We sell toys to a large supermarket chain that reopens our prices every year, and it wants a small humanoid robot toy for its shelves.
We are a plastics moulder with hand-assembly benches.

1. It is a remote-controlled humanoid for children from three years, for smooth hard floors indoors. It steps with alternate feet, glides at 100 mm/s or more on fresh cells, and turns on the spot.
2. It obeys our existing 38 kHz infrared handset, plays sound, lights its eyes and chest, and senses a hand laid on its head.
3. A child can turn the head at least 25° and swing the arms at least 40°, each way from the middle. They stay where they are put.
4. Standing in its pack, it is at most 260 mm high, 200 mm wide and 100 mm deep. It weighs no more than 550 g with cells.
5. It runs on four AA cells, 6 V, which a parent changes with a screwdriver. A cell put in backwards must do no harm.
6. It meets the abuse loads of EN 71-1, for ten seconds each: 0.34 N m of twist, 90 N of pull, 110 N of pressure. Nothing that fits the 31.7 mm small-parts cylinder may come off, and no wire shows outside.
7. It survives being pushed along by hand, and being held while it drives.
8. We need 100,000 a year. This is a cheap product whose price will be pressed down each year, so every bought part and every minute at the bench must earn its place.
9. Our toolroom builds plain two-half moulds. Side-moving cores are for cases where nothing else will do. Our assemblers have electric screwdrivers and make no adjustments.
10. The colours are white with metallic teal accents, and a dark, glossy face and chest.

**Design reasoning**

**What the toy must carry**

At an estimated 440 g the toy weighs 4.3 N, so driving it is easy. The child sets the structural loads. A hard one is 90 N pulling down on a hand, because the arm turns it into bending at the shoulder. Twist of 0.34 N m must end on solid stops wherever wires or gears would otherwise take it.

**Stepping without balancing**

| Option | At the brief's limits | Result |
|---|---|---|
| Legs moved by servos, true balance | Feet 67 mm apart, so the weight must shift 33 mm sideways at every step; at least two servos a leg | Too dear |
| One motor that swings both legs by cranks | Even 50 mm legs swinging ±12° give 21 mm a step, so 100 mm/s takes almost five steps a second; no turn on the spot | Too frantic, can't turn |
| A driven wheel pair in each shoe, legs swing freely | Two motors step, glide and turn | Chosen |

Driving the feet in turn gives steps, both together a glide, and one against the other a spin. Each shoe stands on two 23 mm wheels at the heel and a roller 54 mm ahead of them.

**Flat feet under an upright body**

With a rigid ankle, a 12° swing would lift one end of that 54 mm wheelbase by 11 mm. So each leg and a hidden steel link form a parallelogram, 44 mm high, that keeps the sole parallel to the torso. A rocker on the pelvis sends one leg back as the other goes forward.

A tension spring from shoe to shin takes up the play in the pivots. At the end of a stride one spring pulls 7.7 N on a 12.5 mm arm and the other 2.9 N on 8.3 mm. The difference, 96 − 24 = 72 mN m, brings the legs back to the middle. The upper body works against it with about 0.3 kg × 9.81 × 44 mm × sin 12° = 27 mN m, so the legs do centre.

**The drive in the shoe**

A flat-sided 130 motor lies along each shoe. A crown gear turns the drive to the axle's direction, and two spur stages follow: 28/8 × (30/9)² = 38.9.

- Speed: 3,800 / 38.9 = 98 rpm, which on 23 mm wheels is 118 mm/s.
- Running torque: 0.83 mN m × 38.9 × 0.6 = 19 mN m, or 1.7 N at the tyres.
- Needed for a full stride: (72 − 27) mN m / (2 × 44 mm × cos 12°) = 0.5 N.
- Stalled: 100 mN m, or 8.7 N. That is twice the toy's weight, so the tyres slip first.

A self-locking worm would hold the standing foot better. But it wastes over half the power and locks the wheels when a child pushes the toy. Spur gears can be pushed backwards; the price is that only gear friction holds the idle foot.

Acetal and nylon alternate, so each mesh pairs unlike plastics. The axle turns in greased holes of the ABS case, since about 100 rpm and light loads don't justify bought bearings. The same gearbox halves serve both feet.

**A head and arms that stay put**

An ABS journal tight enough to hold a pose would go from stiff to loose within moulding tolerance. A 1.5 mm O-ring squeezed by 0.3 mm forgives that, at the cost of three bought rings. An arm needs less than 16 g × 9.81 × 40 mm = 6 mN m to stay up; the rings should give some ten times that, which is to be tested. Lugs stop the head at ±30° and the arms at ±45°, so the neck's wires can't be wound up.

The section to watch is the shoulder journal under its O-ring, 13 mm outside and 8.4 mm inside. A 90 N pull on the hand's outer edge, 55.5 mm further out, gives 5 N m / 178 mm³ = 28 MPa. The groove's 0.4 mm corners about double that, beyond the 40 MPa or so that ABS stands, so the journal must grow: 15 mm outside brings the peak to 33 MPa.

**Cells, boards and wires**

Two cells in each leg would lower the weight, but need two doors and supply leads through both hips. Four side by side take 59.4 mm of the 79 mm torso and need one door. Plastic rails stand 0.75 mm proud of each contact's dimple: a plus pip reaches it, a reversed cell's flat end doesn't.

The main board sits behind the chest window with the infrared receiver and a lamp. It cuts off a motor that has stalled for half a second, and clamps the 6 V rail at 8 V when the toy is pushed. A pushed motor would also charge the cells, which could leak or burst, so a diode must keep its current from them; its 0.3 V costs 4,800 × 0.3 / 6 = 240 rpm at the motor and leaves 110 mm/s. A 1.1 A resettable fuse guards the supply. Five wires run through the hollow neck and two down inside each leg, with slack at hip and ankle. Only the two motor plugs fit each other's sockets.

**Pieces and moulds**

| Pieces | Material | Process | What it asks of the shape |
|---|---|---|---|
| Shells of head, torso and limbs | ABS, 1.6 to 2 mm | Injection moulding | Halves that part on one plane; the flanks of torso and legs lean 1.5° |
| Teal panels, upper arms, shoes | ABS, painted | Injection moulding | Separate pieces, so there is little masking |
| Visor, chest window | Smoked PC | Injection moulding | Polished faces, thin blades behind |
| Gearbox halves | ABS, 1.2 mm | Injection moulding | Pins pressed in one half, carried by the other |
| Gears, wheels, rollers, rocker | Acetal, PA6 | Injection moulding | Teeth in one mould half |
| Tyres | TPE | Injection moulding | Stripped off the core |
| Pins, axles | Steel | Cold heading | Round; only hip and link pins have upset collars |
| Links, battery contacts | Steel DC01 | Stamping | Flat blanks; contacts are dimpled, and their tabs folded at assembly |
| Springs | Spring steel | Coiling | Plain coils, the legs' with hooks |

ABS is chosen over cheaper polypropylene because it takes paint and shrinks less, which the seams need. Only the neck collar and the pelvis have side-moving cores: one draws the wire bore, the others the holes for the hip and link pins.

Bought parts are the cells, wires, motors, loudspeaker with its foam pad, switch, O-rings, clips, six gearbox pins, the door screw's retainer and 37 small screws, of which 32 are the same 2.3 × 8.

**Order at the bench**

Gearboxes go into the shoes, and the shoes into the open legs, where the spring and pins are in view. Both legs slide onto the pelvis and are clipped. The torso front lies face down and takes window, badge, board, legs, arms and head. The leads are plugged in, and the back goes on with four screws. Cells and door come last. All shells can be unscrewed for repair; to open a gearbox, a wheel must first be pulled off its axle.

**Check against the brief**

| Need | Verdict |
|---|---|
| 1. Glide 100 mm/s | Met by calculation, 118 mm/s at 6 V, 110 mm/s behind the diode |
| 1. Step, turn on the spot | To be tested; gear friction alone holds the standing foot |
| 2. Handset, sound, lights, touch | Provided; touch through 3.1 mm of ABS to be tested |
| 3. Head 25°, arms 40° | Met, 30° and 45°; holding a pose to be tested |
| 4. Size 260 × 200 × 100 mm | Met, 230 × 178 × 88 mm |
| 4. Mass 550 g | Met by estimate, 440 g |
| 5. Four AA cells, reversed cell | Met; a plus pip, at least 1 mm high, reaches past the 0.75 mm rails, a flat end can't |
| 6. EN 71-1 loads, small parts | Not met yet, and the rest to be tested; a downward pull overloads the shoulder journal's groove, and a pull square to the arm at the end of its swing puts 90 N × 32.5 / 7.35 = 400 N on the stop lug, a weak spot: over 4.4 × 2.2 mm that is 41 MPa before bending, about ABS's limit. The arms hold no wires, so their lugs must go and let them swing into line with the pull; finger room beside the head is to be checked. A forward pull on a shoe puts up to 90 N × 44 / 14.1 = 280 N on the leg's 1.6 mm wall at the link pin, or 44 MPa, so that wall must be thickened |
| 6. No wire outside | Met when standing; the gaps at hip and ankle at full stride to be tested |
| 7. Pushed or held | Not met without the diode; the rest to be tested |
| 8. Cheap, 100,000 a year | Not costed; 45 different moulded pieces is a lot of tooling; parts, moulds and bench minutes must be priced before release |
| 9. Plain moulds, no adjustments | Met but for two moulds with side cores; whether the benches can have the presses, heat stakers and soldering irons it also needs is still to be asked |
| 10. Colours | Met by white shells and smoked visor and window; the teal paint must be ordered as metallic |

Two more weak spots remain. The mass centre is estimated at 90 mm up, while the wheels stand only 21 mm behind the torso's axis, so hard starts may tip the toy. The controller must spread each start over 0.2 s: 0.118 / 0.2 = 0.6 m/s², while tipping takes 9.81 × 16 / 90 = 1.7 m/s², as the cells, 26 mm behind that axis, draw the mass centre 4 × 23 × 26 / 440 = 5 mm toward the wheels. And the soles clear the floor by 1.5 mm, which rules out carpet.

The model that follows still lacks the diode, the gentle start and the thicker journals and leg walls, and still has the arms' lugs. All but the gentle start hold up its release; that is only programming and can follow, but no toy may be sold without it.

design.py (build123d, millimetres) builds the pieces and their assembly, and ends with product, the parts list, where each made piece names the folder of its shop programs. Its other words: bodies: what moves as one, the first standing still; joins: how the copies of a body hold; joints: a tree, each at 0 in the pose drawn; holds_by: the pair that keeps a setting, or hand, or load; flexible: thin and springy; stops: copies that meet at the end of a range; loops: pins that close a linkage; couples: gears, screws, belts and cables; rolls: how it runs on the floor; springs: their two ends; cables: drawn only; order: each copy with the way it comes from, and how far; show: about six seconds of the product at work; along: threaded on before the wire is fixed; yearly: how many are made in a year; spec: the ratings, loads, sizes and flows of such a product; drives: what moves each axis. Part 1 of 4:

FILE: design.py
"""Lezo, a remote-controlled toy biped: moulded shells, a geared motor in each shoe, parallelogram legs and four AA cells."""
import math
from bisect import bisect
from functools import cache
from itertools import accumulate

from build123d import *


# The infrared handset is a controller of its own, and is left out: the robot ends at its 38 kHz receiver.

# Shells part at Z = 0 of their own frame, and Y is the height. Head, torso and arms: X to the robot's left, Z forward.
# Legs and feet: X backward, Z outward on the left leg.
FACING, SIDEWAYS = Plane.XZ.location, Plane.YZ.location
FRONT, BACK, OUTER, INNER = 1, -1, 1, -1
HANDS = (1, -1)  # left, right

# Moulding
WALL, HEAD_WALL, TORSO_WALL, CASE_WALL, RIB = 1.6, 2, 2, 1.2, 1.2
DRAFT, BOSS_DRAFT, SHELL_DRAFT, SHUT_DRAFT = 1, 0.6, 1.5, 3  # the last on edges along which steel shuts on steel
GAP, LEAD, RELIEF, CREASE = 0.15, 0.3, 0.5, 0.3
INSIDE_R, CASE_INSIDE_R = WALL / 2, CASE_WALL / 2  # where walls meet
FAR = 50  # past every wall

# Tapping screws of 2.3, their bosses, spigots and wells
SCREW_D, SCREW_HEAD_D, SCREW_HEAD_H = 2.3, 4.4, 1.9
PILOT_D, CLEAR_D, BOSS_D, WELL_D, TUBE_D = 1.9, 2.5, 4.6, 4.9, 7.2
SPIGOT_D, SPIGOT_H, SEAT = 3.8, 0.8, 2.4
PEG_L = 3  # pegs that only locate
STAKE, STAKE_HEAD, STAKE_HEAD_H, STAKE_WALL = (3.6, 1.1), (4.6, 2.8), 0.7, 1.4  # heat-staked blades of the trim, thin enough to leave no sink

# Head: an ellipsoid; places are measured from its middle. Outlines are corners (x, y) or (x, y, radius) of the left half.
HEAD_Z, HEAD_AXES = 183.5, (56, 46.5, 41)
HEAD_SCREWS, HEAD_MEET, HEAD_PILOT = [(x, y) for y in (27, -27) for x in (30, -30)], 8, 21.5
LIP_IN, LIP_W, LIP_H, LIP_ROOT, LIP_FROM = 1.25, 1.4, 1.4, 8.5, (26, 30)
TRIM_SINK, TRIM_PROUD, MASK_PROUD = 0.7, 0.75, 1.3
STRAP_END, STRAP_Y = 49.5, (0, -4.5)
VISOR = [(17, 8.5, 60), (34, 12, 5), (36, STRAP_Y[0]), *((STRAP_END, y) for y in STRAP_Y), (36.5, STRAP_Y[1]), (38, -10, 2), (17.5, -20, 15), (3, -11, 6)]
VISOR_PEGS = [((30, 2), 30), ((0, 2), 37.4), ((-30, 2), 30)]  # place and seat
EYE_X, EYE_Y, EYE_D = 19.5, -1, 9
MOUTH = [(5, -36, 3.5), (6, -28, 4)]
MOUTH_PEGS = [((0, -32), 24)]
CROWN_HALF, CROWN_FRONT, CROWN_FROM, CROWN_PROUD = 20.5, -25.5, 28, 0.25
CROWN_REAR = 22.5
CROWN = [(0, CROWN_FRONT), (11.5, -25), (14, -26.5), (19, -26), (CROWN_HALF, -1.5), (CROWN_HALF, 1.5), (19, 22), (0, CROWN_REAR)]  # from above
CROWN_UNDER, CROWN_PAD, CROWN_SHELF, CROWN_RIM = 3.3, 43.6, 37.6, 3
CROWN_LIP_HALF, CROWN_LIP_L, CROWN_TAB_HALF, CROWN_TAB_L = 9, 1.7, 8, 2.8
FOIL_L, FOIL_W, FOIL_R, FOIL_T = 18, 11, 3, 0.2
EAR_R, EAR_EDGE_X, EAR_RIM_X, EAR_DOME_R, EAR_TIP_X = 19, 51, 54, 14, 58
EAR_BRIM_R, EAR_BRIM_X, EAR_BRIM_T, EAR_BORE_R, EAR_SEAT, EAR_FLOOR = 20.8, 44, 1.3, 12.4, 53.4, (49.4, 50.8)
EAR_RIB, EAR_KEY_W, EAR_KEY_L = 1.1, 2.4, 1.4  # the rib behind the brim, and the keys that lie in its notches
EAR_SEAM_W = 0.5  # the head's seam runs on across the ring
SPEAKER_SEAT, GRILLE_D, GRILLE_RINGS = -35.5, 2.2, [(0, 1), (3.7, 6), (7.3, 12), (10.8, 18)]
CLAMP_SCREW_X, CLAMP_SEAT, CLAMP_PILOT, CLAMP_T, CLAMP_W = 19, -29.1, -36, 2.5, 8
PAD_D, PAD_T = 12, 2  # foam, squeezed to 1.4 between the clamp and the loudspeaker's magnet
BOARD_T, BOARD_R = 1.2, 1.5
EYE_BOARD_SIZE, EYE_BOARD_HOLE_X, EYE_BOARD_AT, EYE_PILOT, EYE_SOCKET = (47, 13), 10, 26.5, 37, (1, 0)

# Neck and shoulders
TORSO_TOP, NECK_RING_R, NECK_RING_H, NECK_SWING = 135.5, 14, 1.7, 30
SHOULDER_Z, SHOULDER_X, SHOULDER_SOCKET_R, SHOULDER_SWING = 123.5, 35, 15, 45
# Their flanged journals, with an O-ring for friction and a stop lug
NECK_SEAT, NECK_R, NECK_BORE_R, NECK_KEY_R, NECK_FLANGE_R, NECK_PAD_HALF, NECK_BOTTOM, NECK_FLOOR = 3.4, 8.05, 5.2, 9.5, 11, 13.4, -46, -42
NECK_FLANGES = TORSO_TOP - NECK_SEAT - 0.25, HEAD_Z + NECK_FLOOR + GAP
SHOULDER_SEAT, SHOULDER_R, SHOULDER_BORE_R, SHOULDER_FLANGE_R, SHOULDER_FLANGE_T = 3, 7.55, 4.2, 9.6, 2.6
CORD, GROOVE_W, GROOVE_DEPTH, GROOVE_R, FLANGE_T, NECK_FLANGE_T = 1.5, 2, 1.05, 0.4, 2.2, 3
SEAM_LEAD, SEAM_LEAD_ANGLE = 0.4, 20  # where their bores meet the seam, so that the shells don't nip the O-rings
HEAD_GATE_X, HEAD_GATE_W, GATE_ROOM = 11.6, 2.2, 0.5  # the gates of the head's halves lie over a groove in the collar's ring, with this room round their stubs
NECK_LUG, SHOULDER_LUG = (14.5, 7), (12.6, 4.4)  # reach and width

# Torso rows: height, half width, then depth and fullness of the front and of the back
TORSO_BOTTOM = 55
TORSO_ROWS = tuple((y, -half, half, *rest) for y, half, *rest in (
    (TORSO_BOTTOM, 12, 11, 2.2, 9, 2.2), (56, 16.5, 15.5, 2.2, 12.5, 2.3), (59, 22.5, 22, 2.2, 18, 2.4), (63, 26, 26, 2.2, 21, 2.5),
    (71, 29.5, 29.5, 2.2, 23, 2.6), (80, 34.5, 31.5, 2.3, 24, 2.8), (88, 39, 32, 2.5, 25, 3), (98, 39.5, 32, 2.7, 25, 3.2),
    (110, 39.5, 31, 2.8, 25, 3.2), (120, 39.5, 27.5, 2.8, 24, 3.2), (128, 39.5, 22.5, 3, 22, 3.2), (132, 39, 19.5, 3, 20, 3.2),
    (134.5, 38, 16.5, 3, 17.5, 3.2), (TORSO_TOP, 36, 14.5, 3, 15, 3.2)))
TORSO_SCREWS, TORSO_PILOT = [(x * hand, y) for x, y in ((19, 129.4), (8.5, 59)) for hand in HANDS], 14.5
HIP_ARCH, HIP_ARCH_X = [(18, 45), (15.5, 87.5, 14.5)], 19.5
WINDOW, WINDOW_PROUD = [(13, 121, 60), (28.5, 114, 3), (31, 103.5, 6), (28, 95.5, 3), (10, 89.5, 50)], 1.2
WINDOW_OPENING = [(17, 99.5, 3), (17, 108.5, 2), (8, 117, 3)]
WINDOW_PEGS = [((hand * x, y), seat) for x, y, seat in ((16, 115, 24.8), (14, 95.5, 27.8)) for hand in HANDS]
BADGE, BADGE_LIP = [(11, 93), (11, 69), (8, 69), (6.5, 70.5)], [(0, 88.5), (10.5, 89.5), (10.5, 88), (0, 87)]
BADGE_PEGS = [((0, 84), 28.4), ((0, 75), 27)]
YOKE = [(17, 124), (22.5, 128), (34, 127.5), (33, 133.5)]
CHEST_CREASE = (30, 36, 103.7, 104.3)  # from the window's corner toward the flank
COLLAR_MARK = [(7.5, 126), (12.5, 130), (8, 130), (5.5, 128)]
SHIELD = [(31, 92), (24, 88, 3), (20.5, 73, 20), (12, 60.5, 9)]
BAR_HEIGHTS, BAR_X = [(72, 75), (75.5, 78), (78.5, 81), (81.5, 85)], (12.5, 15.5, 17)
VENT_X, VENT_PITCH, VENT_COUNT, VENT_Y, VENT_W = 22.5, 3, 3, (118.5, 122.5), 1
MAIN_BOARD_SIZE, MAIN_BOARD_HOLE_X, MAIN_BOARD_Y, MAIN_BOARD_AT, BOARD_PILOT = (50, 34), 21, 105, 15.5, 26
PH, ZH = 2, 1.5
SOCKETS = {"supply": (15, 12.5, PH), "left motor": (14, -12.5, ZH), "right motor": (-11.5, -12.5, ZH), "head": (2, 12.5, ZH)}
SHELF_Y, SHELF_HALF, SHELF_TIP = 88, 26, 4  # keeps the supply lead's loop off the rocker
GRIP_AT, GRIP_HALF, GRIP_TIP, GRIP_SLOT = (20, 103), 3.5, 8, (1.2, 4)  # a slotted rib that takes the pull off that lead's joints

# Battery bay for four IEC LR6 (AA) cells, 14.5 x 50.5 at most, with its door and the switch
CELL_D, CELL_L, CELL_PITCH, CONTACT_T, CONTACT_H, DIMPLE_D, DIMPLE_H = 14.3, 50.3, 14.7, 0.4, 12, 2, 0.8
SPRING_D, SPRING_WIRE, SPRING_COILS, SPRING_L, SPRING_FREE = 5, 0.5, 3, 4.2, 7
BAY_HALF, BAY_BOTTOM, BAY_FLOOR, BAY_RIM, BAY_RIB_H = 29.7, 66.2, -18.8, -33.5, 4
BAY_TOP = BAY_BOTTOM + CELL_L + SPRING_L + 2 * CONTACT_T + DIMPLE_H
CELL_XS, CELL_Z = [(k - 1.5) * CELL_PITCH for k in range(4)], BAY_FLOOR - CELL_D / 2
BAY_BOX = (BAY_HALF + TORSO_WALL, BAY_BOTTOM - TORSO_WALL, BAY_TOP + 3.6)
END_W, TAB_W, TAB_FOLD = 8, 2.6, 3
BRIDGE_W = END_W + CELL_PITCH
# Rails hold each contact by both edges. They stand 0.7 proud of its dimple: a plus pip reaches it, and the flat end of a reversed cell does not
RAIL_SLOT, RAIL_FACE, RAIL_LAP, RAIL_BACK = 0.65, 1.95, 0.9, 1.4
DOOR_SCREW, DOOR_SEAT, DOOR_BOSS, DOOR_PILOT = (0, 60.2), BAY_RIM + 0.4, BAY_RIM + 2, -20
DOOR_TAB_W, DOOR_TAB_T, DOOR_TAB_L, DOOR_TONGUE_HALF, DOOR_RIB = 3.2, 2.2, 1.9, 11, 1
CAPTIVE_L, CAPTIVE_NECK_L, CAPTIVE_NECK_D, RETAINER_T = 12, 7, 1.7, 0.3  # the door's screw stays in it when undone
SWITCH_L, SWITCH_W, SWITCH_H, SWITCH_PIN_L, SWITCH_LEVER, SWITCH_TRAVEL = 11.6, 4, 5, 3.2, (2.5, 2, 4), 2.5
SWITCH_AT, SWITCH_PLAY, SWITCH_STOP, SWITCH_SLOT = (37.2, 98, -2.1), 0.1, (2, 3.4), (2.9, 3.4)  # the middle of its face, in the left flank at the seam

# Arm rows: along, from, to, depth, fullness
GUARD_ROWS = ((SHOULDER_X + 2 * GAP, 114.5, 134, 10.5, 2.4), (36.5, 112.5, 135.5, 13, 2.5), (41, 111, 136, 14.5, 2.5), (47, 111.5, 135.5, 14, 2.5),
              (51, 113, 134, 13, 2.4), (52.5, 115, 132.5, 11, 2.3))
SLEEVE_ROWS = ((42, 115, 134.5, 9.5, 2), (54, 109, 131.5, 10.5, 2), (62, 104, 127.5, 10.5, 2), (67, 102, 124, 9.5, 2))
HAND_ROWS = ((83, 68, 86, 8.5, 2.2), (84.5, 66, 88, 11, 2.2), (88, 65, 89, 12, 2.1), (93, 65, 87.5, 12, 2), (99, 64.5, 84, 10, 2),
             (104, 64.5, 79.5, 8.5, 2), (109, 65, 74, 5, 2))
FINGER = [(86, 77.5, 87, 9), (81, 77, 85, 8.5), (76.5, 76.5, 80.5, 7), (73, 76, 77.5, 6)]
THUMB = [(88, 66.5, 73, 7), (84, 64, 71, 8.5), (80.5, 64, 68, 7.5), (77.5, 64.5, 66, 6.5)]
CLAW_TIP = 1.4  # the claws end blunt, so that they fill in the mould
FINGER_CORE, FINGER_CORE_DEPTH = [(78.8, 81, 1), (82.4, 81, 1), (84.6, 86.4, 1), (78.8, 86.4, 1)], 5.4
GUARD_MARKS = [[(41.5, 131.5), (48, 123.5, 1), (42.5, 120)], [(38, 130.5), (40, 131), (41, 120), (39.5, 119.5)]]
ELBOW = (65.5, 112.5)
BARREL, BARREL_R, BARREL_ARC, BARREL_HALF = Pos(*ELBOW) * Rot(Z=-52), 14, 23.5, 17
STRIP = [(67.8, 125.2, 0.6), (76.5, 121, 12), (79.5, 112.7, 0.6), (77.4, 111.7, 0.6), (74.5, 119.3, 10), (66.4, 123.3, 0.6)]
HAND_MARK = [(80.5, 99.5), (81, 101), (84.5, 97), (84.5, 94.5)]
ARMPIT, WRIST = Pos(55.5, 120.5) * Rot(Z=-42), Pos(71.5, 101.5) * Rot(Z=117)  # X points into the upper arm
TENON_W, TENON_H, TENON_WALL, TENON_FLANGE, JOINT_WALL, ARM_PILOT = 9, 4, 2, 1.6, 2.4, 12  # the end walls carry the tenons' pull
SHOULDER_SCREW, SHOULDER_PILOT, JOURNAL_WALL, HAND_SCREW, HAND_PILOT = (45, 124), 11, 2.6, (77, 91), 9.5

# Leg rows: height, front, back, then half width and fullness of the outer and of the inner shell
LEG_X, STRIDE = 33.5, 12
LEG_ROWS = ((2, -26, 22.5, 26.5, 4.2, 26.5, 4.2), (10, -26, 22.5, 26, 4.2, 26, 4.2), (21, -25.5, 22, 24, 3.6, 24, 3.6),
            (31, -24, 20.5, 20.5, 2.8, 20.5, 2.8), (40, -20, 17.5, 17, 2.5, 17, 2.5), (47.5, -14.5, 14, 14.5, 2.3, 13.5, 2.3),
            (52, -14.5, 14, 15, 2.2, 13, 2.3), (59.5, -13, 13, 14.5, 2.2, 12, 2.5), (64, -14, 14, 16, 2.1, 12.5, 3),
            (71, -15, 14.5, 17, 2, 12.5, 3.5), (77, -13, 13, 15.5, 2, 12.5, 3.5), (81, -9.5, 9.5, 11.5, 2, 11.5, 3.2),
            (83, -6, 6, 7.5, 2, 8.5, 2.6), (84, -2.5, 2.5, 3, 2, 4, 2.2))
SHIN_EDGE = [(-35, 31.5), (-21.5, 31.5), (-21, 30.2), (-16, 24, 9), (-15.5, 5.5, 5), (11, 5.5, 7), (13, 23, 10), (16, 36.5, 6), (30, 38), (30, 90), (-35, 90)]
KNEE_Y, KNEE_MARKS, KNEE_FRONT, KNEE_FRONT_HALF = (48.5, 55), [(-7.5, -1.5), (1.5, 7.5)], (-18, -10), 4.5
SHIN_PANEL, HIP_CREASE = [(9.5, 25), (9, 37), (7, 42.5, 4), (0, 43.5), (0, 25)], (60.2, 60.8)  # the panel as seen from ahead
HIP_BLOCK, HIP_BLOCK_W = (-18, -6, 72.5, 80.5), 8
ANKLE_RINGS, ANKLE_RING_AT = [(10, 8.5), (6, 4.5)], {OUTER: (-2, 18), INNER: (0, 20.5)}
HIP_SCREW, SHIN_SCREW, SHIN_MEET = (-10, 77), (-15.5, 37), 7.5
# Inside the legs and hips. Leg and link make a parallelogram 14 wide and 44 high, whose pins lie at these places
HIP, ANKLE, LINK_OFFSET = (5, 69), (5, 25), (-14, -2)
LINK_TOP, LINK_FOOT = ((x + LINK_OFFSET[0], y + LINK_OFFSET[1]) for x, y in (HIP, ANKLE))
LINK_T, LINK_W, LINK_EYE_RS, LINK_PLAY, LINK_GUIDE_Z = 1.5, 3.6, (3.5, 2.6), 0.1, 56
CALF_SCREW, CALF_PILOT, HIP_PILOT, SHIN_PILOT, HIP_SOCKET_D = (11.5, 40.5), 8, 7.5, 9, 5.9
HIP_BOSS_D, HIP_BOSS_CORE, HIP_WALL = 7, 13.5, -9
WIRE_HOLE, WIRE_HOLE_D = (2.5, 77.5), 6.4  # passes the motor's JST ZH plug
PIN_D, PIN_PLAY, PIN_PRESS, CASE_PRESS, PIN_PUSH = 2, 0.15, 0.05, 0.03, 0.05  # on the diameter: running, pressed in POM or PA, pressed in ABS, and pushed in by hand
ANKLE_PIN_D, ANKLE_PIN_L, ANKLE_HALF, ANKLE_BOSS_D = 3, 40, 12.4, 5.6
HIP_PIN_D, HIP_PIN_L, LINK_PIN_L, HIP_COLLAR_D, HIP_COLLAR_H, HIP_STUB_L, HIP_PIN_LAND, HIP_PIN_POINT = 4, 32, 30, 6.4, 1.4, 4, 3.2, 0.5
COLLAR_AT = LINK_T / 2 + GAP  # outward from the leg's seam: the hip pin's collar and the link pin's head begin here
CLIP_D, CLIP_GROOVE_D, CLIP_T, CLIP_GROOVE_W, CLIP_FROM = 7, 3.2, 0.6, 0.65, 1.4  # DIN 6799 3.2, and its groove's place from the pin's end
# A tension spring from each shoe to its shin pulls with 5.2 N on an arm of 11: it holds every pivot to one side of its play, and centres the stride
HORN_PEG, HORN_PEG_D, HORN_R, HORN_FACES, HOOK_ROOM_D, SPRING_PEG, SPRING_PEG_D = (-1.2, 36.5), 2.4, 2.4, (0.9, 2.3), 6.6, (8.2, 53.5), 3
LEG_SPRING_D, LEG_SPRING_WIRE, LEG_SPRING_COILS, LEG_SPRING_FREE = 5, 0.6, 14, 18
# Pelvis: a tray that is open to the rear; depths are forward from the torso's seam, and each pin lies in two of its plates
PELVIS_Y, PELVIS_FRONT, PELVIS_REAR, PELVIS_WALL, PELVIS_PLATES = (62.9, 74.7), 13.4, -9, 1.9, [(4.7, 7.7), (16, 20)]
PELVIS_HALF, PELVIS_FLANGE, PELVIS_SCREW, PELVIS_PILOT = PELVIS_PLATES[1][1], (16.05, 82.5), (11, 78.5), 26
PELVIS_RIB_X, PELVIS_RIB_TOP, PELVIS_SEAT = 16.3, 86, 0.1
ROCKER_ARM, ROCKER_CRANK, ROCKER_T, ROCKER_WAIST, ROCKER_HALF_W, ROCKER_POST_D, ROCKER_PEG_D = 19, 6.6, 3.6, 2.5, 5.1, 4, 4.2
ROCKER_AT, ROCKER_FLOOR = HIP[0] + ROCKER_CRANK, 62.4  # the middle of the rocker and of the legs' pegs, behind the seam; the height of the torso's wall under it

# Shoe rows: height, toe, heel, half width, fullness
SHOE_ROWS = ((1.5, -45.5, 35.5, 22, 2.7), (2.5, -46, 36.5, 23, 2.7), (4, -46.5, 37, 23.5, 2.7), (9, -46, 37, 23, 2.7), (13.5, -43, 36.5, 21.5, 2.6),
             (14.5, -40.5, 36, 21, 2.6), (17, -39, 35, 20, 2.6), (22, -32, 32, 18, 2.6), (26, -22, 29, 15, 2.6), (29.5, -11.5, 24.5, 11.5, 2.6),
             (31, -3, 20.5, 8, 2.5), (31.5, 3, 16, 3.5, 2.3))
HEEL_BLUNT = 1.4
TOE_CREASE = [(-49, 15), (-33, 15.3), (-19, 18.3), (-19, 18.9), (-33, 15.9), (-49, 15.6)]
TREADS = [[(-49, 2), (-41.5, 2), (-43, 5), (-49, 5)], [(-37.5, 2), (-22.5, 2), (-23, 4.5), (-35.5, 5.5)]]
TONGUE, TONGUE_HALF, TOE_SCREW = (-18.5, -14, 24, 30), 2.5, (-42, 6.5)
INSTEP_SCREW, INSTEP_LUG_W, SHOE_PILOT, SHOE_PEG_CORE, SHOE_LAND = (5.5, 34), 7, 8, 19, 2.6
LINK_SLOT, LINK_SLOT_HALF = (-13.2, -2.5), 3.5

# Foot drive: 8:28 and twice 9:30 teeth give 39:1, and 118 mm/s at the rated 3800 rpm
MODULE, PRESSURE_ANGLE, SHIFT, BACKLASH, CENTRE_PLAY = 0.5, 20, 0.4, 0.05, 0.05
MOTOR_TEETH, CROWN_TEETH, PINION_TEETH, WHEEL_TEETH = 8, 28, 9, 30
PINION_DEPTHS, WHEEL_DEPTHS = (1.3, 1), (0.8, 1.6)  # tip above and root below the pitch circle, in modules
WHEEL_D, TYRE_T, TYRE_GRIP, WHEEL_W, WHEEL_FROM, WHEEL_HUB_L = 23, 2, 0.2, 4.5, 7.4, 5.6
WHEEL_FLANGE_T, WHEEL_WEB, WHEEL_HUB_R, TYRE_EDGE_R, TYRE_KEYS, TYRE_KEY_R = 0.9, 1.4, 2.2, 1.2, 8, 0.6
WHEEL_GAP = 0.6  # in the shoe, round the tyre as it is stretched on its rim
AXLE_L, AXLE_SEAT_D, AXLE_BODY_D = 24, 2.6, 3.2
AXLE_AT, CROWN_AT, MOTOR_FACE, GEAR_ROOM, GEAR_PIN_L = (21, WHEEL_D / 2), (9, WHEEL_D / 2), -1.6, 4.4, 12
MIDDLE_FACES, GEAR_STEP, GEAR_HUB_D, GEAR_PLAY, GEAR_BORE_PLAY, CROWN_PLAY = (-1, 1.2), 1.45, 3.6, 0.15, 0.1, 0.08
MOTOR_D, MOTOR_FLATS, MOTOR_L, MOTOR_CAP, MOTOR_BOSS_D, MOTOR_BOSS_H = 20.4, 15.4, 25.1, 5, 6.15, 1.6  # the 130 can at its largest
MOTOR_TABS, MOTOR_TAB_X, MOTOR_REAR_BOSS_H, MOTOR_SHAFT_L = 3, 7.6, 2.1, 6  # the shaft is ordered to this length, and knurled
CROWN_TEETH_AT = [(6.6, 0.1, 0.42), (7.2, 0.17, 0.68), (7.75, 0.12, 0.8)]  # radius, and a face tooth's half width at its tip and at its root
CROWN_R, CROWN_TIP, CROWN_ROOT, CROWN_BACK, CROWN_PAD_D = 7.8, 1.68, 2.85, 3.95, 2.4
PINION_FROM, PINION_L = 2, 5
CASE_SCREWS, CASE_SEAT, CASE_EAR_R, CASE_FORK_HALF, CASE_BEARING_D = [(-2.5, 23), (25.6, 22)], 5.2, 2.6, 3.2, 4.4
GEAR_GAP, CASE_SLOT_L = 0.35, 0.4  # round the gears' tips; the travel of the link's pin in the cover's slot
CROWN_GATE, GATE_POCKET_D, GATE_POCKET_DEPTH = (3.4, 0), 1.8, 0.25  # the stub of the crown gear's gate lies sunk in its web, 0.7 from the cover
CASE_PEG_D, CASE_PEGS = 3.4, [((-21, AXLE_AT[1]), MOTOR_D / 2 + CASE_WALL + 0.1), ((3.3, AXLE_AT[1]), GEAR_ROOM + CASE_WALL)]
SOLE_MOTOR_HALF, SOLE_WHEEL_HALF = 9.4, 8.8  # the opening in the sole: across the motor, and along the wheels
ROLLER_D, ROLLER_W, ROLLER_PIN_L = 9, 8, 30
ROLLER_AT = (-33, ROLLER_D / 2)

# Bought loudspeaker, 28 x 5
SPEAKER_D, SPEAKER_H, SPEAKER_RIM, SPEAKER_RIM_H = 28, 5, 2, 0.6
SPEAKER_TRAY, SPEAKER_FLOOR, SPEAKER_CUP, SPEAKER_SHEET = 2.6, 22, 13.5, 0.5


# ---------------------------------------------------------------- sketches and features that the pieces share
def tan(angle):
    return math.tan(math.radians(angle))


def polar(radius, angle, centre=(0, 0)):
    return centre[0] + radius * math.cos(math.radians(angle)), centre[1] + radius * math.sin(math.radians(angle))


def both_sides(corners):
    """An outline that is symmetric about Y, from its half on +X."""
    return [*corners, *((-x, *rest) for x, *rest in reversed(corners) if x)]


def flipped(corners, hand):
    return [(hand * x, *rest) for x, *rest in corners]


def oblong(x0, x1, y0, y1, radius=0):
    return [(x0, y0, radius), (x1, y0, radius), (x1, y1, radius), (x0, y1, radius)]


def outline(corners, z=0, grow=0):
    """A face at height z through corners (x, y) or (x, y, radius), set out by grow."""
    spots = [Vector(c[0], c[1], z) for c in corners]
    hand = math.copysign(1, sum(a.cross(b).Z for a, b in zip(spots, spots[1:] + spots[:1])))
    bends = []
    for k, here in enumerate(spots):
        before, after = (here - spots[k - 1]).normalized(), (spots[(k + 1) % len(spots)] - here).normalized()
        turn = hand * math.atan2(before.cross(after).Z, before.dot(after))
        out = (before + after).cross(Vector(0, 0, hand)).normalized()
        here += out * grow / math.cos(turn / 2)
        if len(corners[k]) > 2 and corners[k][2]:
            radius = math.copysign(max(corners[k][2] + grow * math.copysign(1, turn), 0.1), turn)
            leg = radius * math.tan(turn / 2)
            bends.append((here - before * leg, here - out * radius * (1 / math.cos(turn / 2) - 1), here + after * leg))
        else:
            bends.append((here,))
    edges = []
    for last, bend in zip(bends[-1:] + bends, bends):
        edges += [Edge.make_line(last[-1], bend[0])] + ([Edge.make_three_point_arc(*bend)] if len(bend) > 1 else [])
    return Face(Wire(edges))


def prism(corners, z0, z1, grow=0, draft=DRAFT):
    """An outline that has its size at z0 and narrows toward z1 by the draft; a negative draft widens it."""
    with BuildPart() as solid:
        loft([outline(corners, z0, grow), outline(corners, z1, grow - abs(z1 - z0) * tan(draft))], ruled=True)
    return solid.part


def turned(profile, at=(0, 0)):
    """A profile (radius, z) revolved about the upright through at."""
    with BuildPart() as solid:
        revolve(Plane.XZ * outline(profile), Axis.Z)
    return solid.part.moved(Pos(*at))


def half_turned(profile, side):
    """A profile (x, radius) revolved about X, on one side of the parting."""
    with BuildPart() as solid:
        revolve(outline([(x, side * radius, *rest) for x, radius, *rest in profile]), Axis.X, 180)
    return solid.part


def post(d, at, tip, root, lead=0, draft=BOSS_DRAFT):
    """A round boss, peg or core pin: d across at its tip, with a lead-in, and thicker toward its root."""
    way, r = math.copysign(lead, root - tip), d / 2
    return turned([(0, tip), *([(r - lead, tip)] if lead else []), (r, tip + way), (r + abs(root - tip) * tan(draft), root), (0, root)], at)


def bore(d, at, mouth, floor, lead=LEAD, draft=0):
    """The room of a hole that is d across behind the lead-in at its mouth, and narrows by the draft."""
    way, r = math.copysign(1, floor - mouth), d / 2
    chamfered = [(r + lead + 0.1, mouth - 0.1 * way), (r, mouth + lead * way)] if lead else [(r, mouth - 0.1 * way)]
    return turned([(0, mouth - 0.1 * way), *chamfered, (r - abs(floor - mouth) * tan(draft), floor), (0, floor)], at)


def slotted(d, length, at, toward, mouth, floor, lead):
    """The room of a slot for a pin of this size, with a lead-in; it points at another place."""
    way, angle = math.copysign(1, floor - mouth), math.degrees(math.atan2(toward[1] - at[1], toward[0] - at[0]))
    with BuildPart() as room:
        for z, grow in ((mouth - 0.1 * way, lead + 0.1), (mouth + lead * way, 0), (floor, 0)):
            with BuildSketch(Plane.XY.offset(z)), Locations(at):
                SlotCenterToCenter(length, d + 2 * grow, angle)
        loft(ruled=True)
    return room.part


def seated(d, at, mouth, floor, land, play=0):
    """The room of a deep hole for a pin: d across over the land at its floor, and from there wider by the play and the draft."""
    way, r = math.copysign(1, floor - mouth), d / 2
    wide = r + play / 2 + (abs(floor - mouth) - land) * tan(BOSS_DRAFT)
    step = [(r + play / 2, floor - (land + play) * way)] if play else []
    return turned([(0, mouth - 0.1 * way), (wide + LEAD, mouth - 0.1 * way), (wide, mouth + 0.2 * way), *step, (r, floor - land * way), (r, floor), (0, floor)], at)


def smooth(rows, count):
    """So many rows at even steps, on curves that pass through the given ones and never overshoot them."""
    steps = [math.hypot(b[0] - a[0], max(abs(v - u) for u, v in zip(a[1:4], b[1:4]))) for a, b in zip(rows, rows[1:])]
    rates = [[(v - u) / h for u, v in zip(a, b)] for a, b, h in zip(rows, rows[1:], steps)]
    slopes = [rates[0], *([2 * p * q / (p + q) if p * q > 0 else 0 for p, q in zip(a, b)] for a, b in zip(rates, rates[1:])), rates[-1]]
    marks, out = [0, *accumulate(steps)], []
    for i in range(count):
        s = marks[-1] * i / (count - 1)
        k = min(bisect(marks, s), len(steps)) - 1
        t, h = (s - marks[k]) / steps[k], steps[k]
        out.append([(1 + 2 * t) * (1 - t) ** 2 * a + t * (1 - t) ** 2 * h * p + t * t * (3 - 2 * t) * b + t * t * (t - 1) * h * q
                    for a, b, p, q in zip(rows[k], rows[k + 1], slopes[k], slopes[k + 1])])
    return out


def inset(rows, wall):
    """The rows of the surface that lies one wall inside; a negative wall gives the one outside."""
    fine, first, last, out = smooth(rows, 1200), rows[0][0] + wall, rows[-1][0] - wall, []
    inner, outer = (min, max) if wall > 0 else (max, min)
    for k in range(61):
        along = first + (last - first) * (1 - math.cos(math.pi * k / 60)) / 2
        near = [(r, math.copysign(math.sqrt(max(wall ** 2 - (r[0] - along) ** 2, 0)), wall)) for r in fine if abs(r[0] - along) < abs(wall) + 1e-4]
        out.append((along, outer(r[1] + w for r, w in near), inner(r[2] - w for r, w in near), inner(r[3] - w for r, w in near),
                    min(near, key=lambda n: abs(n[0][0] - along))[0][4]))
    return out


def spaced(rows, count):
    """So many rows for a loft, closer together where the outline turns."""
    fine = smooth(rows, 400)
    ways = [[math.atan2(b[i] - a[i], b[0] - a[0]) for i in (1, 2, 3)] for a, b in zip(fine, fine[1:])]
    turns = [0, *(max(abs(q - p) for p, q in zip(a, b)) for a, b in zip(ways, ways[1:]))]
    run = [0, *accumulate(1 + 60 * sum(t * max(1 - abs(j - k) / 16, 0) for j, t in enumerate(turns)) / 16 for k in range(len(turns)))]
    return [fine[min(bisect(run, run[-1] * k / (count - 1)) - 1, 399)] for k in range(count - 1)] + fine[-1:]


def section(row, side, base, lean, lying, blunt=0):
    """Half a rounded outline that stands on the parting; its flanks lean in by the draft."""
    along, start, stop, high, full = row
    middle, half, high = (start + stop) / 2, (stop - start) / 2, high - base
    flank = high * tan(SHELL_DRAFT)
    spot = lambda across, z: Vector(*((along - lean * z, across) if lying else (across, along - lean * z)), side * z)
    turns = [k * math.pi / 400 for k in range(401)]
    power = lambda t: 2 / (full + blunt * (t < math.pi / 2))
    rise = [math.sin(t) ** power(t) if 0 < k < 400 else 0 for k, t in enumerate(turns)]
    fine = [spot(middle + (half - flank * r) * math.copysign(abs(math.cos(t)) ** power(t), math.cos(t)), base + high * r) for t, r in zip(turns, rise)]
    run = [0, *accumulate((b - a).length for a, b in zip(fine, fine[1:]))]
    marks = [(bisect(run, s := run[-1] * k / 12) - 1, s) for k in range(1, 12)]
    points = [fine[0], *(fine[i] + (fine[i + 1] - fine[i]) * ((s - run[i]) / (run[i + 1] - run[i])) for i, s in marks), fine[-1]]
    ways = [(spot(-flank, way * high) - spot(0, 0)).normalized() * (run[-1] / 12) for way in (1, -1)]
    return Face(Wire([Edge.make_spline(points, ways, parameters=list(range(13)), scale=False), Edge.make_line(fine[-1], fine[0])]))


@cache
def body(rows, side, wall=0, lying=False, count=28, blunt=0):
    """One half of a sculpted body, lofted along Y (lying: along X) through rows (along, from, to, high, fullness).
    Fullness 2 is an ellipse, 4 nearly square; blunt adds to it on the far side. With a wall it is the room inside, which reaches past the parting."""
    rows = spaced(inset(rows, wall) if wall else rows, count)
    first, last = rows[0][0], rows[-1][0]
    with BuildPart() as solid:
        loft([section(r, side, -0.5 * bool(wall), tan(SHELL_DRAFT) * (2 * (r[0] - first) / (last - first) - 1), lying, blunt) for r in rows])
    return solid.part


def half_of(rows, column):
    """Rows that hold both halves' height and fullness, for the first or second half."""
    return tuple((*r[:3], *r[3 + 2 * column:5 + 2 * column]) for r in rows)


def dome(a, b, c, side=1):
    """Half an ellipsoid with these half axes, its poles on X cut off."""
    with BuildPart() as ball:
        with BuildSketch(Plane.XY.rotated((-10 * side, 0, 0))):
            with BuildLine():
                meridian = CenterArc((0, 0), 1, 6, 168)
                Polyline(meridian @ 1, ((meridian @ 1).X, 0), ((meridian @ 0).X, 0), meridian @ 0)
            make_face()
        revolve(axis=Axis.X, revolution_arc=200 * side)
    with BuildPart() as solid:
        add(ball.part.transform_geometry(Matrix([[a, 0, 0, 0], [0, b, 0, 0], [0, 0, c, 0], [0, 0, 0, 1]])))
        with Locations((0, 0, side * c)):
            Box(1.98 * a, 3 * b, 2 * c, mode=Mode.INTERSECT)
    return solid.part


def arc(centre, radius, start, stop):
    return Edge.make_three_point_arc(*(polar(radius, angle, centre) for angle in (start, (start + stop) / 2, stop)))


def patch(skin, corners, side=1, grow=0, draft=0, reach=FAR):
    """What lies of a body within an outline."""
    with BuildPart() as solid:
        add(prism(corners, 0, side * reach, grow, draft))
        add(skin, mode=Mode.INTERSECT)
    return solid.part


def rib(corners, side, tip=-1):
    """A rib or pad that runs from its tip to the wall of a half shell."""
    return prism(corners, side * tip, side * FAR, draft=-BOSS_DRAFT)


def boss(at, side, tip=-1, d=BOSS_D):
    """A round boss that runs from its tip to the wall of a half shell."""
    return post(d, at, side * tip, side * FAR)


def spigot(at, side, meet=0):
    """The end of a screw boss, which enters the other half."""
    return post(SPIGOT_D, at, side * (meet - SPIGOT_H), side * (meet + 0.5), 0.2)


def pilot(at, side, depth, meet=0):
    return bore(PILOT_D, at, side * (meet - SPIGOT_H), side * depth, 0.2, BOSS_DRAFT)


def well(at, side, meet=0):
    """The socket on whose floor a spigot bears, the screw's clearance hole and the well for its head."""
    socket, deep, wide = SPIGOT_D / 2 + 0.1, SPIGOT_H, WELL_D / 2
    profile = [(0, -0.1), (socket + 0.3, -0.1), (socket, 0.2), (socket, deep), (CLEAR_D / 2, deep), (CLEAR_D / 2, SEAT), (wide, SEAT), (wide + FAR * tan(BOSS_DRAFT), FAR), (0, FAR)]
    return turned([(r, side * (meet + z)) for r, z in profile], at)


def blade(at, size=STAKE, radius=0):
    (x, y), (long, wide) = at, size
    return oblong(x - long / 2, x + long / 2, y - wide / 2, y + wide / 2, radius)


def stake(at, seat, staked, root=FAR):
    """A blade of the trim: through the shell to its seat, and melted to a head there; as moulded, it is longer by that head's volume."""
    long = STAKE_HEAD_H * math.prod(STAKE_HEAD) / math.prod(STAKE)
    with BuildPart() as solid:
        if staked:
            add([prism(blade(at), seat, root, draft=-BOSS_DRAFT), prism(blade(at, STAKE_HEAD), seat, seat - STAKE_HEAD_H, draft=0)])
        else:
            add(prism(blade(at), seat - long, root, -long * tan(BOSS_DRAFT), -BOSS_DRAFT))
    return solid.part


def stake_boss(at, seat):
    return prism(blade(at, radius=0.1), seat, FAR, STAKE_WALL + 0.1, -BOSS_DRAFT)


def stake_slot(at, seat):
    return prism(blade(at), seat - 1, seat + FAR, 0.1, -BOSS_DRAFT)


def crease(floor, corners, side=1):
    """The room of a fine groove along an outline, above the skin of its floor."""
    with BuildPart() as room:
        add(prism(corners, 0, side * FAR, draft=-BOSS_DRAFT))
        add(floor, mode=Mode.SUBTRACT)
    return room.part


def trim(top, under, corners, pegs, staked):
    """A panel between two skins, with its pegs."""
    with BuildPart() as panel:
        add(patch(top, corners))
        with BuildPart(mode=Mode.SUBTRACT):
            add(under)
            add([stake(at, seat, staked) for at, seat in pegs], mode=Mode.SUBTRACT)
    return panel.part


def recess(floor, corners):
    """The room that a panel of the trim takes above the skin of its floor."""
    with BuildPart() as room:
        add(prism(corners, 1, FAR, GAP, 0))
        add(floor, mode=Mode.SUBTRACT)
    return room.part


def mirrored(piece, plane):
    with BuildPart() as other:
        mirror(piece, about=plane)
    return other.part


def lug_corner(lug, swing):
    """Where the corner of a stop lug stands at the end of its swing: along the parting, and above it."""
    reach, width = lug
    return polar(width / 2, swing + 90, polar(reach, swing))


# ---------------------------------------------------------------- head
@cache
def head_skin(grow, side=FRONT):
    return dome(*(half + grow for half in HEAD_AXES), side)


def head_lip(play, z0, z1):
    """The four arcs of the lip that locates the head's halves on each other, between crown, ears and neck."""
    a, b, _ = HEAD_AXES
    with BuildPart() as lip:
        with BuildSketch(Plane.XY.offset(z0)):
            Ellipse(a - LIP_IN + play, b - LIP_IN + play)
            Rectangle(2 * (LIP_FROM[0] - play), 3 * b, mode=Mode.SUBTRACT)
            Rectangle(3 * a, 2 * (LIP_FROM[1] - play), mode=Mode.SUBTRACT)
        extrude(amount=z1 - z0)
        for z in (z0 - 1, z1 + 1):
            inside = LIP_IN + LIP_W + play + (z - z0) * tan(DRAFT)
            with BuildSketch(Plane.XY.offset(z)):
                Ellipse(a - inside, b - inside)
        loft(ruled=True, mode=Mode.SUBTRACT)
    return lip.part


def ear_hole():
    return Solid.make_cylinder(EAR_R + GAP, 4 * FAR, Plane.YZ.offset(-2 * FAR))


def head_shell(side, bosses):
    """What both halves of the head share: neck, ear holes, and the opening and shelves for the crown panel."""
    with BuildPart() as shell:
        add(head_skin(0, side))
        add(Rot(Z=90) * half_turned([(NECK_BOTTOM, 0), (NECK_BOTTOM + 0.15, NECK_RING_R - 0.6), (NECK_FLOOR + 2, NECK_RING_R - 0.6), (NECK_FLOOR + 2, 0)], side))
        with BuildPart(mode=Mode.SUBTRACT):
            add(head_skin(-HEAD_WALL, side))
            add(rib(oblong(-FAR, FAR, -FAR, NECK_FLOOR), side), mode=Mode.SUBTRACT)
            for hand in HANDS:
                add(rib(flipped(oblong(EAR_BRIM_X - EAR_RIB - 0.4, EAR_BRIM_X - 0.4, -FAR, FAR), hand), side), mode=Mode.SUBTRACT)  # behind the ear's brim
                add(rib(flipped(oblong(CROWN_HALF + 0.6, FAR, CROWN_SHELF - HEAD_WALL, CROWN_SHELF), hand), side), mode=Mode.SUBTRACT)
            add(bosses, mode=Mode.SUBTRACT)
        add(ear_hole(), mode=Mode.SUBTRACT)
        notch = oblong(EAR_BRIM_X - 2 * EAR_KEY_L, EAR_BRIM_X, -EAR_BRIM_R - 0.3, EAR_BRIM_R + 0.3)
        add([prism(flipped(notch, hand), 0, side * (EAR_KEY_W / 2 + 0.1)) for hand in HANDS], mode=Mode.SUBTRACT)
        add(Rot(X=-90) * prism(both_sides(CROWN), CROWN_FROM, FAR, GAP, BOSS_DRAFT), mode=Mode.SUBTRACT)
        with BuildSketch(Plane.XZ.offset(-NECK_FLOOR - 1)):  # hexagon that keys the neck collar
            RegularPolygon(NECK_KEY_R + GAP, 6)
        extrude(amount=8, mode=Mode.SUBTRACT)
    return shell.part


def make_head_front():
    eye_bosses = [(hand * EYE_BOARD_HOLE_X, EYE_Y) for hand in HANDS]
    seats = VISOR_PEGS + MOUTH_PEGS
    with BuildPart() as shell:
        add(head_shell(FRONT, [*(boss(at, FRONT, HEAD_MEET, BOSS_D - 0.2) for at in HEAD_SCREWS),
                               *(boss(at, FRONT, EYE_BOARD_AT + BOARD_T) for at in eye_bosses),
                               *(stake_boss(at, seat) for at, seat in seats)]))
        add(head_lip(0, -LIP_H, LIP_ROOT))
        add([spigot(at, FRONT, HEAD_MEET) for at in HEAD_SCREWS])
        add([pilot(at, FRONT, HEAD_PILOT, HEAD_MEET) for at in HEAD_SCREWS], mode=Mode.SUBTRACT)
        add([bore(PILOT_D, at, EYE_BOARD_AT + BOARD_T, EYE_PILOT, draft=BOSS_DRAFT) for at in eye_bosses], mode=Mode.SUBTRACT)
        add(recess(head_skin(-TRIM_SINK), both_sides([(x + HEAD_WALL * (x == STRAP_END), *rest) for x, *rest in VISOR])), mode=Mode.SUBTRACT)
        add(recess(head_skin(-TRIM_SINK), both_sides(MOUTH)), mode=Mode.SUBTRACT)
        add([stake_slot(at, seat) for at, seat in seats], mode=Mode.SUBTRACT)
        add([post(EYE_D, (hand * EYE_X, EYE_Y), EYE_BOARD_AT, FAR) for hand in HANDS], mode=Mode.SUBTRACT)  # the eye lamps shine through
    return shell.part


def make_head_back():
    clamp_bosses = [(hand * CLAMP_SCREW_X, 0) for hand in HANDS]
    rim = -SPEAKER_SEAT - SPEAKER_RIM_H - 0.3
    with BuildPart() as shell:
        with BuildPart(mode=Mode.PRIVATE) as seat:  # for the loudspeaker's rim
            add(boss((0, 0), BACK, rim, SPEAKER_D + 2 * RIB + 0.3))
            add(bore(SPEAKER_D + 0.3, (0, 0), -rim, SPEAKER_SEAT), mode=Mode.SUBTRACT)
            add(bore(SPEAKER_D - 2 * RIB, (0, 0), SPEAKER_SEAT, -FAR - 1, 0), mode=Mode.SUBTRACT)
        add(head_shell(BACK, [seat.part, *(boss(at, BACK, -HEAD_MEET, TUBE_D) for at in HEAD_SCREWS),
                              *(boss(at, BACK, -CLAMP_SEAT) for at in clamp_bosses)]))
        add([post(TUBE_D, at, HEAD_MEET, 0) for at in HEAD_SCREWS])
        add(head_lip(0.1, -LIP_H - 0.2, 1), mode=Mode.SUBTRACT)
        add([well(at, BACK, -HEAD_MEET) for at in HEAD_SCREWS], mode=Mode.SUBTRACT)
        add([bore(PILOT_D, at, CLAMP_SEAT, CLAMP_PILOT, draft=BOSS_DRAFT) for at in clamp_bosses], mode=Mode.SUBTRACT)
        with BuildSketch(Plane.XY.offset(SPEAKER_SEAT)):  # sound holes
            for radius, count in GRILLE_RINGS:
                with PolarLocations(radius, count):
                    Circle(GRILLE_D / 2)
        extrude(amount=-10, mode=Mode.SUBTRACT)
    return shell.part


def make_visor(staked=True):
    with BuildPart() as visor:
        add(trim(head_skin(TRIM_PROUD), head_skin(0.1 - TRIM_SINK), both_sides(VISOR), VISOR_PEGS, staked))
        with BuildPart():  # the mask stands proud of the temple strips
            add(patch(head_skin(MASK_PROUD), both_sides([corner for corner in VISOR if corner[0] < STRAP_END])))
            add(head_skin(0), mode=Mode.SUBTRACT)
        add(ear_hole(), mode=Mode.SUBTRACT)
    return visor.part


def make_mouth(staked=True):
    return trim(head_skin(TRIM_PROUD - 0.2), head_skin(0.1 - TRIM_SINK), both_sides(MOUTH), MOUTH_PEGS, staked)


def make_crown_panel():
    """Z is up and Y backward. Its lips and tabs lie under the head's shells, and the tabs stand flat on their shelves."""
    a, b, c = HEAD_AXES
    skin = lambda grow: dome(a + grow, c + grow, b + grow)
    lips = oblong(-CROWN_LIP_HALF, CROWN_LIP_HALF, CROWN_FRONT - CROWN_LIP_L, CROWN_REAR + CROWN_LIP_L, 1)
    tabs = oblong(-CROWN_HALF - CROWN_TAB_L, CROWN_HALF + CROWN_TAB_L, -CROWN_TAB_HALF, CROWN_TAB_HALF, 1)
    with BuildPart() as panel:
        add(prism(both_sides(CROWN), CROWN_FROM, FAR, draft=BOSS_DRAFT))
        add(skin(CROWN_PROUD), mode=Mode.INTERSECT)
        add([patch(skin(-HEAD_WALL - GAP), strip) for strip in (lips, tabs)])
        add(patch(skin(-CROWN_UNDER), oblong(-FAR, FAR, -FAR, FAR), reach=CROWN_SHELF + 0.1), mode=Mode.SUBTRACT)
        with BuildPart(mode=Mode.SUBTRACT):  # cored out, up to the flat that carries the touch foil
            add(prism(oblong(-CROWN_HALF, CROWN_HALF, CROWN_FRONT, CROWN_REAR, CROWN_RIM + 2), CROWN_FROM, CROWN_PAD, -CROWN_RIM))
            add(skin(CROWN_PROUD - HEAD_WALL), mode=Mode.INTERSECT)
    return panel.part


def make_touch_foil():
    with BuildPart() as foil:
        with BuildSketch():
            RectangleRounded(FOIL_L, FOIL_W, FOIL_R)
        extrude(amount=FOIL_T)
    return foil.part


def make_ear_ring():
    """Z runs outward from the middle of the head; the brim is caught inside the seam, and the dome is staked in the floor."""
    (under, floor), inside = EAR_FLOOR, EAR_R - WALL
    brim = [(inside + 0.1, EAR_BRIM_X), (EAR_BRIM_R, EAR_BRIM_X), (EAR_BRIM_R, EAR_BRIM_X + EAR_BRIM_T), (EAR_R, EAR_BRIM_X + EAR_BRIM_T)]
    face = [(EAR_R - 0.1, EAR_EDGE_X, 0.6), (EAR_DOME_R + 0.7, EAR_RIM_X), (EAR_DOME_R + 0.1, EAR_RIM_X), (EAR_DOME_R + 0.1, EAR_SEAT)]
    cup = [(EAR_BORE_R + LEAD, EAR_SEAT), (EAR_BORE_R, EAR_SEAT - LEAD), (EAR_BORE_R, floor, 0.6), (0, floor)]
    rear = [(0, under), (EAR_BORE_R + 1.3, under, 1.6), (EAR_BORE_R + 1.4, EAR_SEAT - 1.4, 0.4), (inside, EAR_EDGE_X - 1, INSIDE_R)]
    seam = [(EAR_R + 1, EAR_BRIM_X + EAR_BRIM_T), (EAR_R - CREASE, EAR_BRIM_X + EAR_BRIM_T), (EAR_R - 0.1 - CREASE, EAR_EDGE_X - 0.2),
            (EAR_DOME_R + 0.6, EAR_RIM_X - CREASE), (EAR_DOME_R, EAR_RIM_X - CREASE), (EAR_DOME_R, EAR_TIP_X), (EAR_R + 1, EAR_TIP_X)]
    with BuildPart() as ring:
        add(turned(brim + face + cup + rear))
        add(stake_slot((0, 0), under), mode=Mode.SUBTRACT)
        for hand in HANDS:
            add(prism(flipped(oblong(EAR_R - 0.5, EAR_BRIM_R - 0.3, -EAR_KEY_W / 2, EAR_KEY_W / 2), hand), EAR_BRIM_X, EAR_BRIM_X - EAR_KEY_L))
            add(FACING * prism(flipped(seam, hand), -EAR_SEAM_W / 2, EAR_SEAM_W / 2, draft=0), mode=Mode.SUBTRACT)
    return ring.part

def make_ear_dome(staked=True):
    skirt, foot, pull = EAR_BORE_R - 0.1, EAR_FLOOR[1] + 0.2, (EAR_TIP_X - EAR_RIM_X) / 4
    with BuildPart() as cap:
        with BuildSketch(Plane.XZ):
            with BuildLine():
                crest = ThreePointArc((0.8, EAR_TIP_X), (EAR_DOME_R / 2, EAR_TIP_X - pull + 0.1), (EAR_DOME_R, EAR_RIM_X + 0.2))
                rim = Polyline(crest @ 1, (EAR_DOME_R, EAR_SEAT), (skirt, EAR_SEAT), (skirt, foot + LEAD), (skirt - LEAD, foot),
                               (skirt - RIB, foot), (skirt - RIB - 0.1, EAR_SEAT + 0.5))
                hollow = ThreePointArc(rim @ 1, (skirt / 2, EAR_TIP_X - WALL - 0.7), (0.8, EAR_TIP_X - WALL))
                Polyline(hollow @ 1, (0, EAR_TIP_X - WALL), (0, EAR_TIP_X), crest @ 0)
            make_face()
        revolve(axis=Axis.Z)
        add(stake((0, 0), EAR_FLOOR[0], staked, EAR_TIP_X - WALL / 2))
    return cap.part


def neck_bore():
    """Radius and height of both ends of the way for the head's five wires."""
    return (NECK_BORE_R, NECK_FLANGES[0] - NECK_FLANGE_T - 0.2), (NECK_BORE_R + 0.25, NECK_FLANGES[1] + FLANGE_T + 0.2)


def make_neck_collar():
    """A hollow spool with Z up from the floor: it turns in the torso, and its hexagon is keyed in the head."""
    (low, high), middle, ring = NECK_FLANGES, TORSO_TOP - NECK_SEAT / 2, TORSO_TOP + GAP
    foot, top = neck_bore()
    groove, core = NECK_R - GROOVE_DEPTH, NECK_R - 0.5
    with BuildPart() as collar:
        add(turned([foot, (NECK_FLANGE_R, low - NECK_FLANGE_T + 0.1), (NECK_FLANGE_R, low - GAP), (NECK_R, low),
                    (NECK_R, middle - GROOVE_W / 2), (groove, middle - GROOVE_W / 2, GROOVE_R), (groove, middle + GROOVE_W / 2, GROOVE_R), (NECK_R, middle + GROOVE_W / 2),
                    (NECK_R, ring), (NECK_RING_R, ring + 0.3, 0.4), (NECK_RING_R, ring + NECK_RING_H - 0.1, 0.4), (core, ring + NECK_RING_H + 0.2),
                    (core, high), (NECK_FLANGE_R, high + 0.2), (NECK_FLANGE_R, high + FLANGE_T - 0.1), top]))
        with BuildSketch(Plane.XY.offset(ring + 1)):
            RegularPolygon(NECK_KEY_R, 6)
            Circle(core - 0.5, mode=Mode.SUBTRACT)
        extrude(amount=high + 0.8 - ring - 1)
        lug = oblong(NECK_R + 0.5, NECK_LUG[0], low - NECK_FLANGE_T + GAP, low - 0.6)
        add([FACING * prism(lug, 0, side * NECK_LUG[1] / 2) for side in (FRONT, BACK)])  # stops the turn
        half, floor = HEAD_GATE_W / 2 + GATE_ROOM, HEAD_Z + NECK_BOTTOM - GATE_ROOM
        relief = oblong(HEAD_GATE_X - half, HEAD_GATE_X + half, floor, floor + NECK_RING_H, 0.3)
        add([FACING * prism(relief, 0, side * NECK_RING_R, draft=-BOSS_DRAFT) for side in (FRONT, BACK)], mode=Mode.SUBTRACT)  # takes the stubs of the head's gates
    return collar.part


def make_speaker_clamp():
    """A strap whose foam pad presses the loudspeaker on its seat; Z = 0 lies on the two bosses."""
    with BuildPart() as clamp:
        with BuildSketch():
            SlotCenterToCenter(2 * CLAMP_SCREW_X, CLAMP_W)
            Circle(PAD_D / 2 + 0.3)
            with GridLocations(2 * CLAMP_SCREW_X, 1, 2, 1):
                Circle(CLEAR_D / 2, mode=Mode.SUBTRACT)
        extrude(amount=CLAMP_T)
    return clamp.part


def circuit_board(size, hole_x):
    with BuildPart() as board:
        with BuildSketch():
            RectangleRounded(*size, BOARD_R)
            with GridLocations(2 * hole_x, 1, 2, 1):
                Circle(CLEAR_D / 2, mode=Mode.SUBTRACT)
        extrude(amount=BOARD_T)
    return board.part


def make_eye_board():
    return circuit_board(EYE_BOARD_SIZE, EYE_BOARD_HOLE_X)


# ---------------------------------------------------------------- torso
def torso_skin(side, wall=0):
    return body(half_of(TORSO_ROWS, side == BACK), side, wall, count=40)


def chest(forward):
    """The front's skin moved forward, for relief, recesses and the panels in them."""
    return torso_skin(FRONT).moved(Pos(Z=forward))


def torso_ribs(side):
    """Seats and stops of neck and shoulders, which both halves have."""
    (neck_x, neck_z), (drop, arm_z) = lug_corner(NECK_LUG, NECK_SWING), lug_corner(SHOULDER_LUG, SHOULDER_SWING)
    seat, pad, top = SHOULDER_X - SHOULDER_SEAT, TORSO_TOP - NECK_SEAT, TORSO_TOP + FAR
    ribs = [rib(oblong(-NECK_PAD_HALF, NECK_PAD_HALF, pad, top), side),
            rib(oblong(neck_x - WALL / 2, neck_x + WALL / 2 + 0.1, pad - NECK_FLANGE_T - 0.3, top), side, neck_z + 0.02)]
    for hand in HANDS:
        ribs += [rib(flipped(oblong(seat, SHOULDER_X + 0.3, SHOULDER_Z - SHOULDER_SOCKET_R - WALL / 2, top), hand), side),
                 rib(flipped(oblong(seat - SHOULDER_FLANGE_T - 0.3, seat + 1, SHOULDER_Z - drop - WALL / 2, SHOULDER_Z - drop + WALL / 2), hand), side, arm_z + 0.02)]
    return ribs


def torso_openings(side):
    """Bores for neck and shoulders, the sockets for the shoulder guards, and the arches over the hips."""
    arm, head = (r + GAP + SEAM_LEAD for r in (SHOULDER_R, NECK_R))
    lead_in = lambda corners: prism(corners, 0, side * 2, draft=SEAM_LEAD_ANGLE)
    with BuildPart() as left:
        with BuildPart():
            add(Rot(Y=90) * prism(both_sides(HIP_ARCH), 0, FAR, draft=0))
            add(prism(oblong(HIP_ARCH_X, 2 * FAR, 0, TORSO_TOP), 0, side * FAR), mode=Mode.INTERSECT)
        with BuildPart():
            add(Solid.make_cylinder(SHOULDER_SOCKET_R, FAR, Plane((0, SHOULDER_Z, 0), z_dir=(1, 0, 0), x_dir=(0, 0, -side))))
            add(prism(oblong(SHOULDER_X, 2 * FAR, 0, HEAD_Z), 0, side * FAR, draft=BOSS_DRAFT), mode=Mode.INTERSECT)
        add(Solid.make_cylinder(SHOULDER_R + GAP, 3 * SHOULDER_SEAT, Plane((SHOULDER_X - 2 * SHOULDER_SEAT, SHOULDER_Z, 0), z_dir=(1, 0, 0), x_dir=(0, 0, -side))))
        add(lead_in(oblong(SHOULDER_X - SHOULDER_SEAT - 1, SHOULDER_X + 1, SHOULDER_Z - arm, SHOULDER_Z + arm)))
    neck = Solid.make_cylinder(NECK_R + GAP, 3 * NECK_SEAT, Plane((0, TORSO_TOP - 2 * NECK_SEAT, 0), z_dir=(0, 1, 0), x_dir=(0, 0, -side)))
    return [left.part, left.part.mirror(Plane.YZ), neck, lead_in(oblong(-head, head, TORSO_TOP - NECK_SEAT - 1, TORSO_TOP + 1))]


def switch_rib(side, tip):
    """One such rib in each shell holds the switch by its sides."""
    x, y, _ = SWITCH_AT
    return rib(oblong(x - SWITCH_H + 1, FAR, y - 0.5, y + 0.5), side, tip)


def switch_ribs():
    """Two angles that hold the switch by its ends, and stand behind it against a finger's push."""
    (x, y, _), (thick, reach) = SWITCH_AT, SWITCH_STOP
    rear, end = x - SWITCH_H - SWITCH_PLAY, SWITCH_L / 2 + SWITCH_PLAY + 0.05
    angle = [(FAR, end), (rear, end), (rear, reach), (rear - thick, reach), (rear - thick, end + 1), (FAR, end + 1)]
    return [rib([(a, y + way * b) for a, b in angle], BACK, 0) for way in (1, -1)]
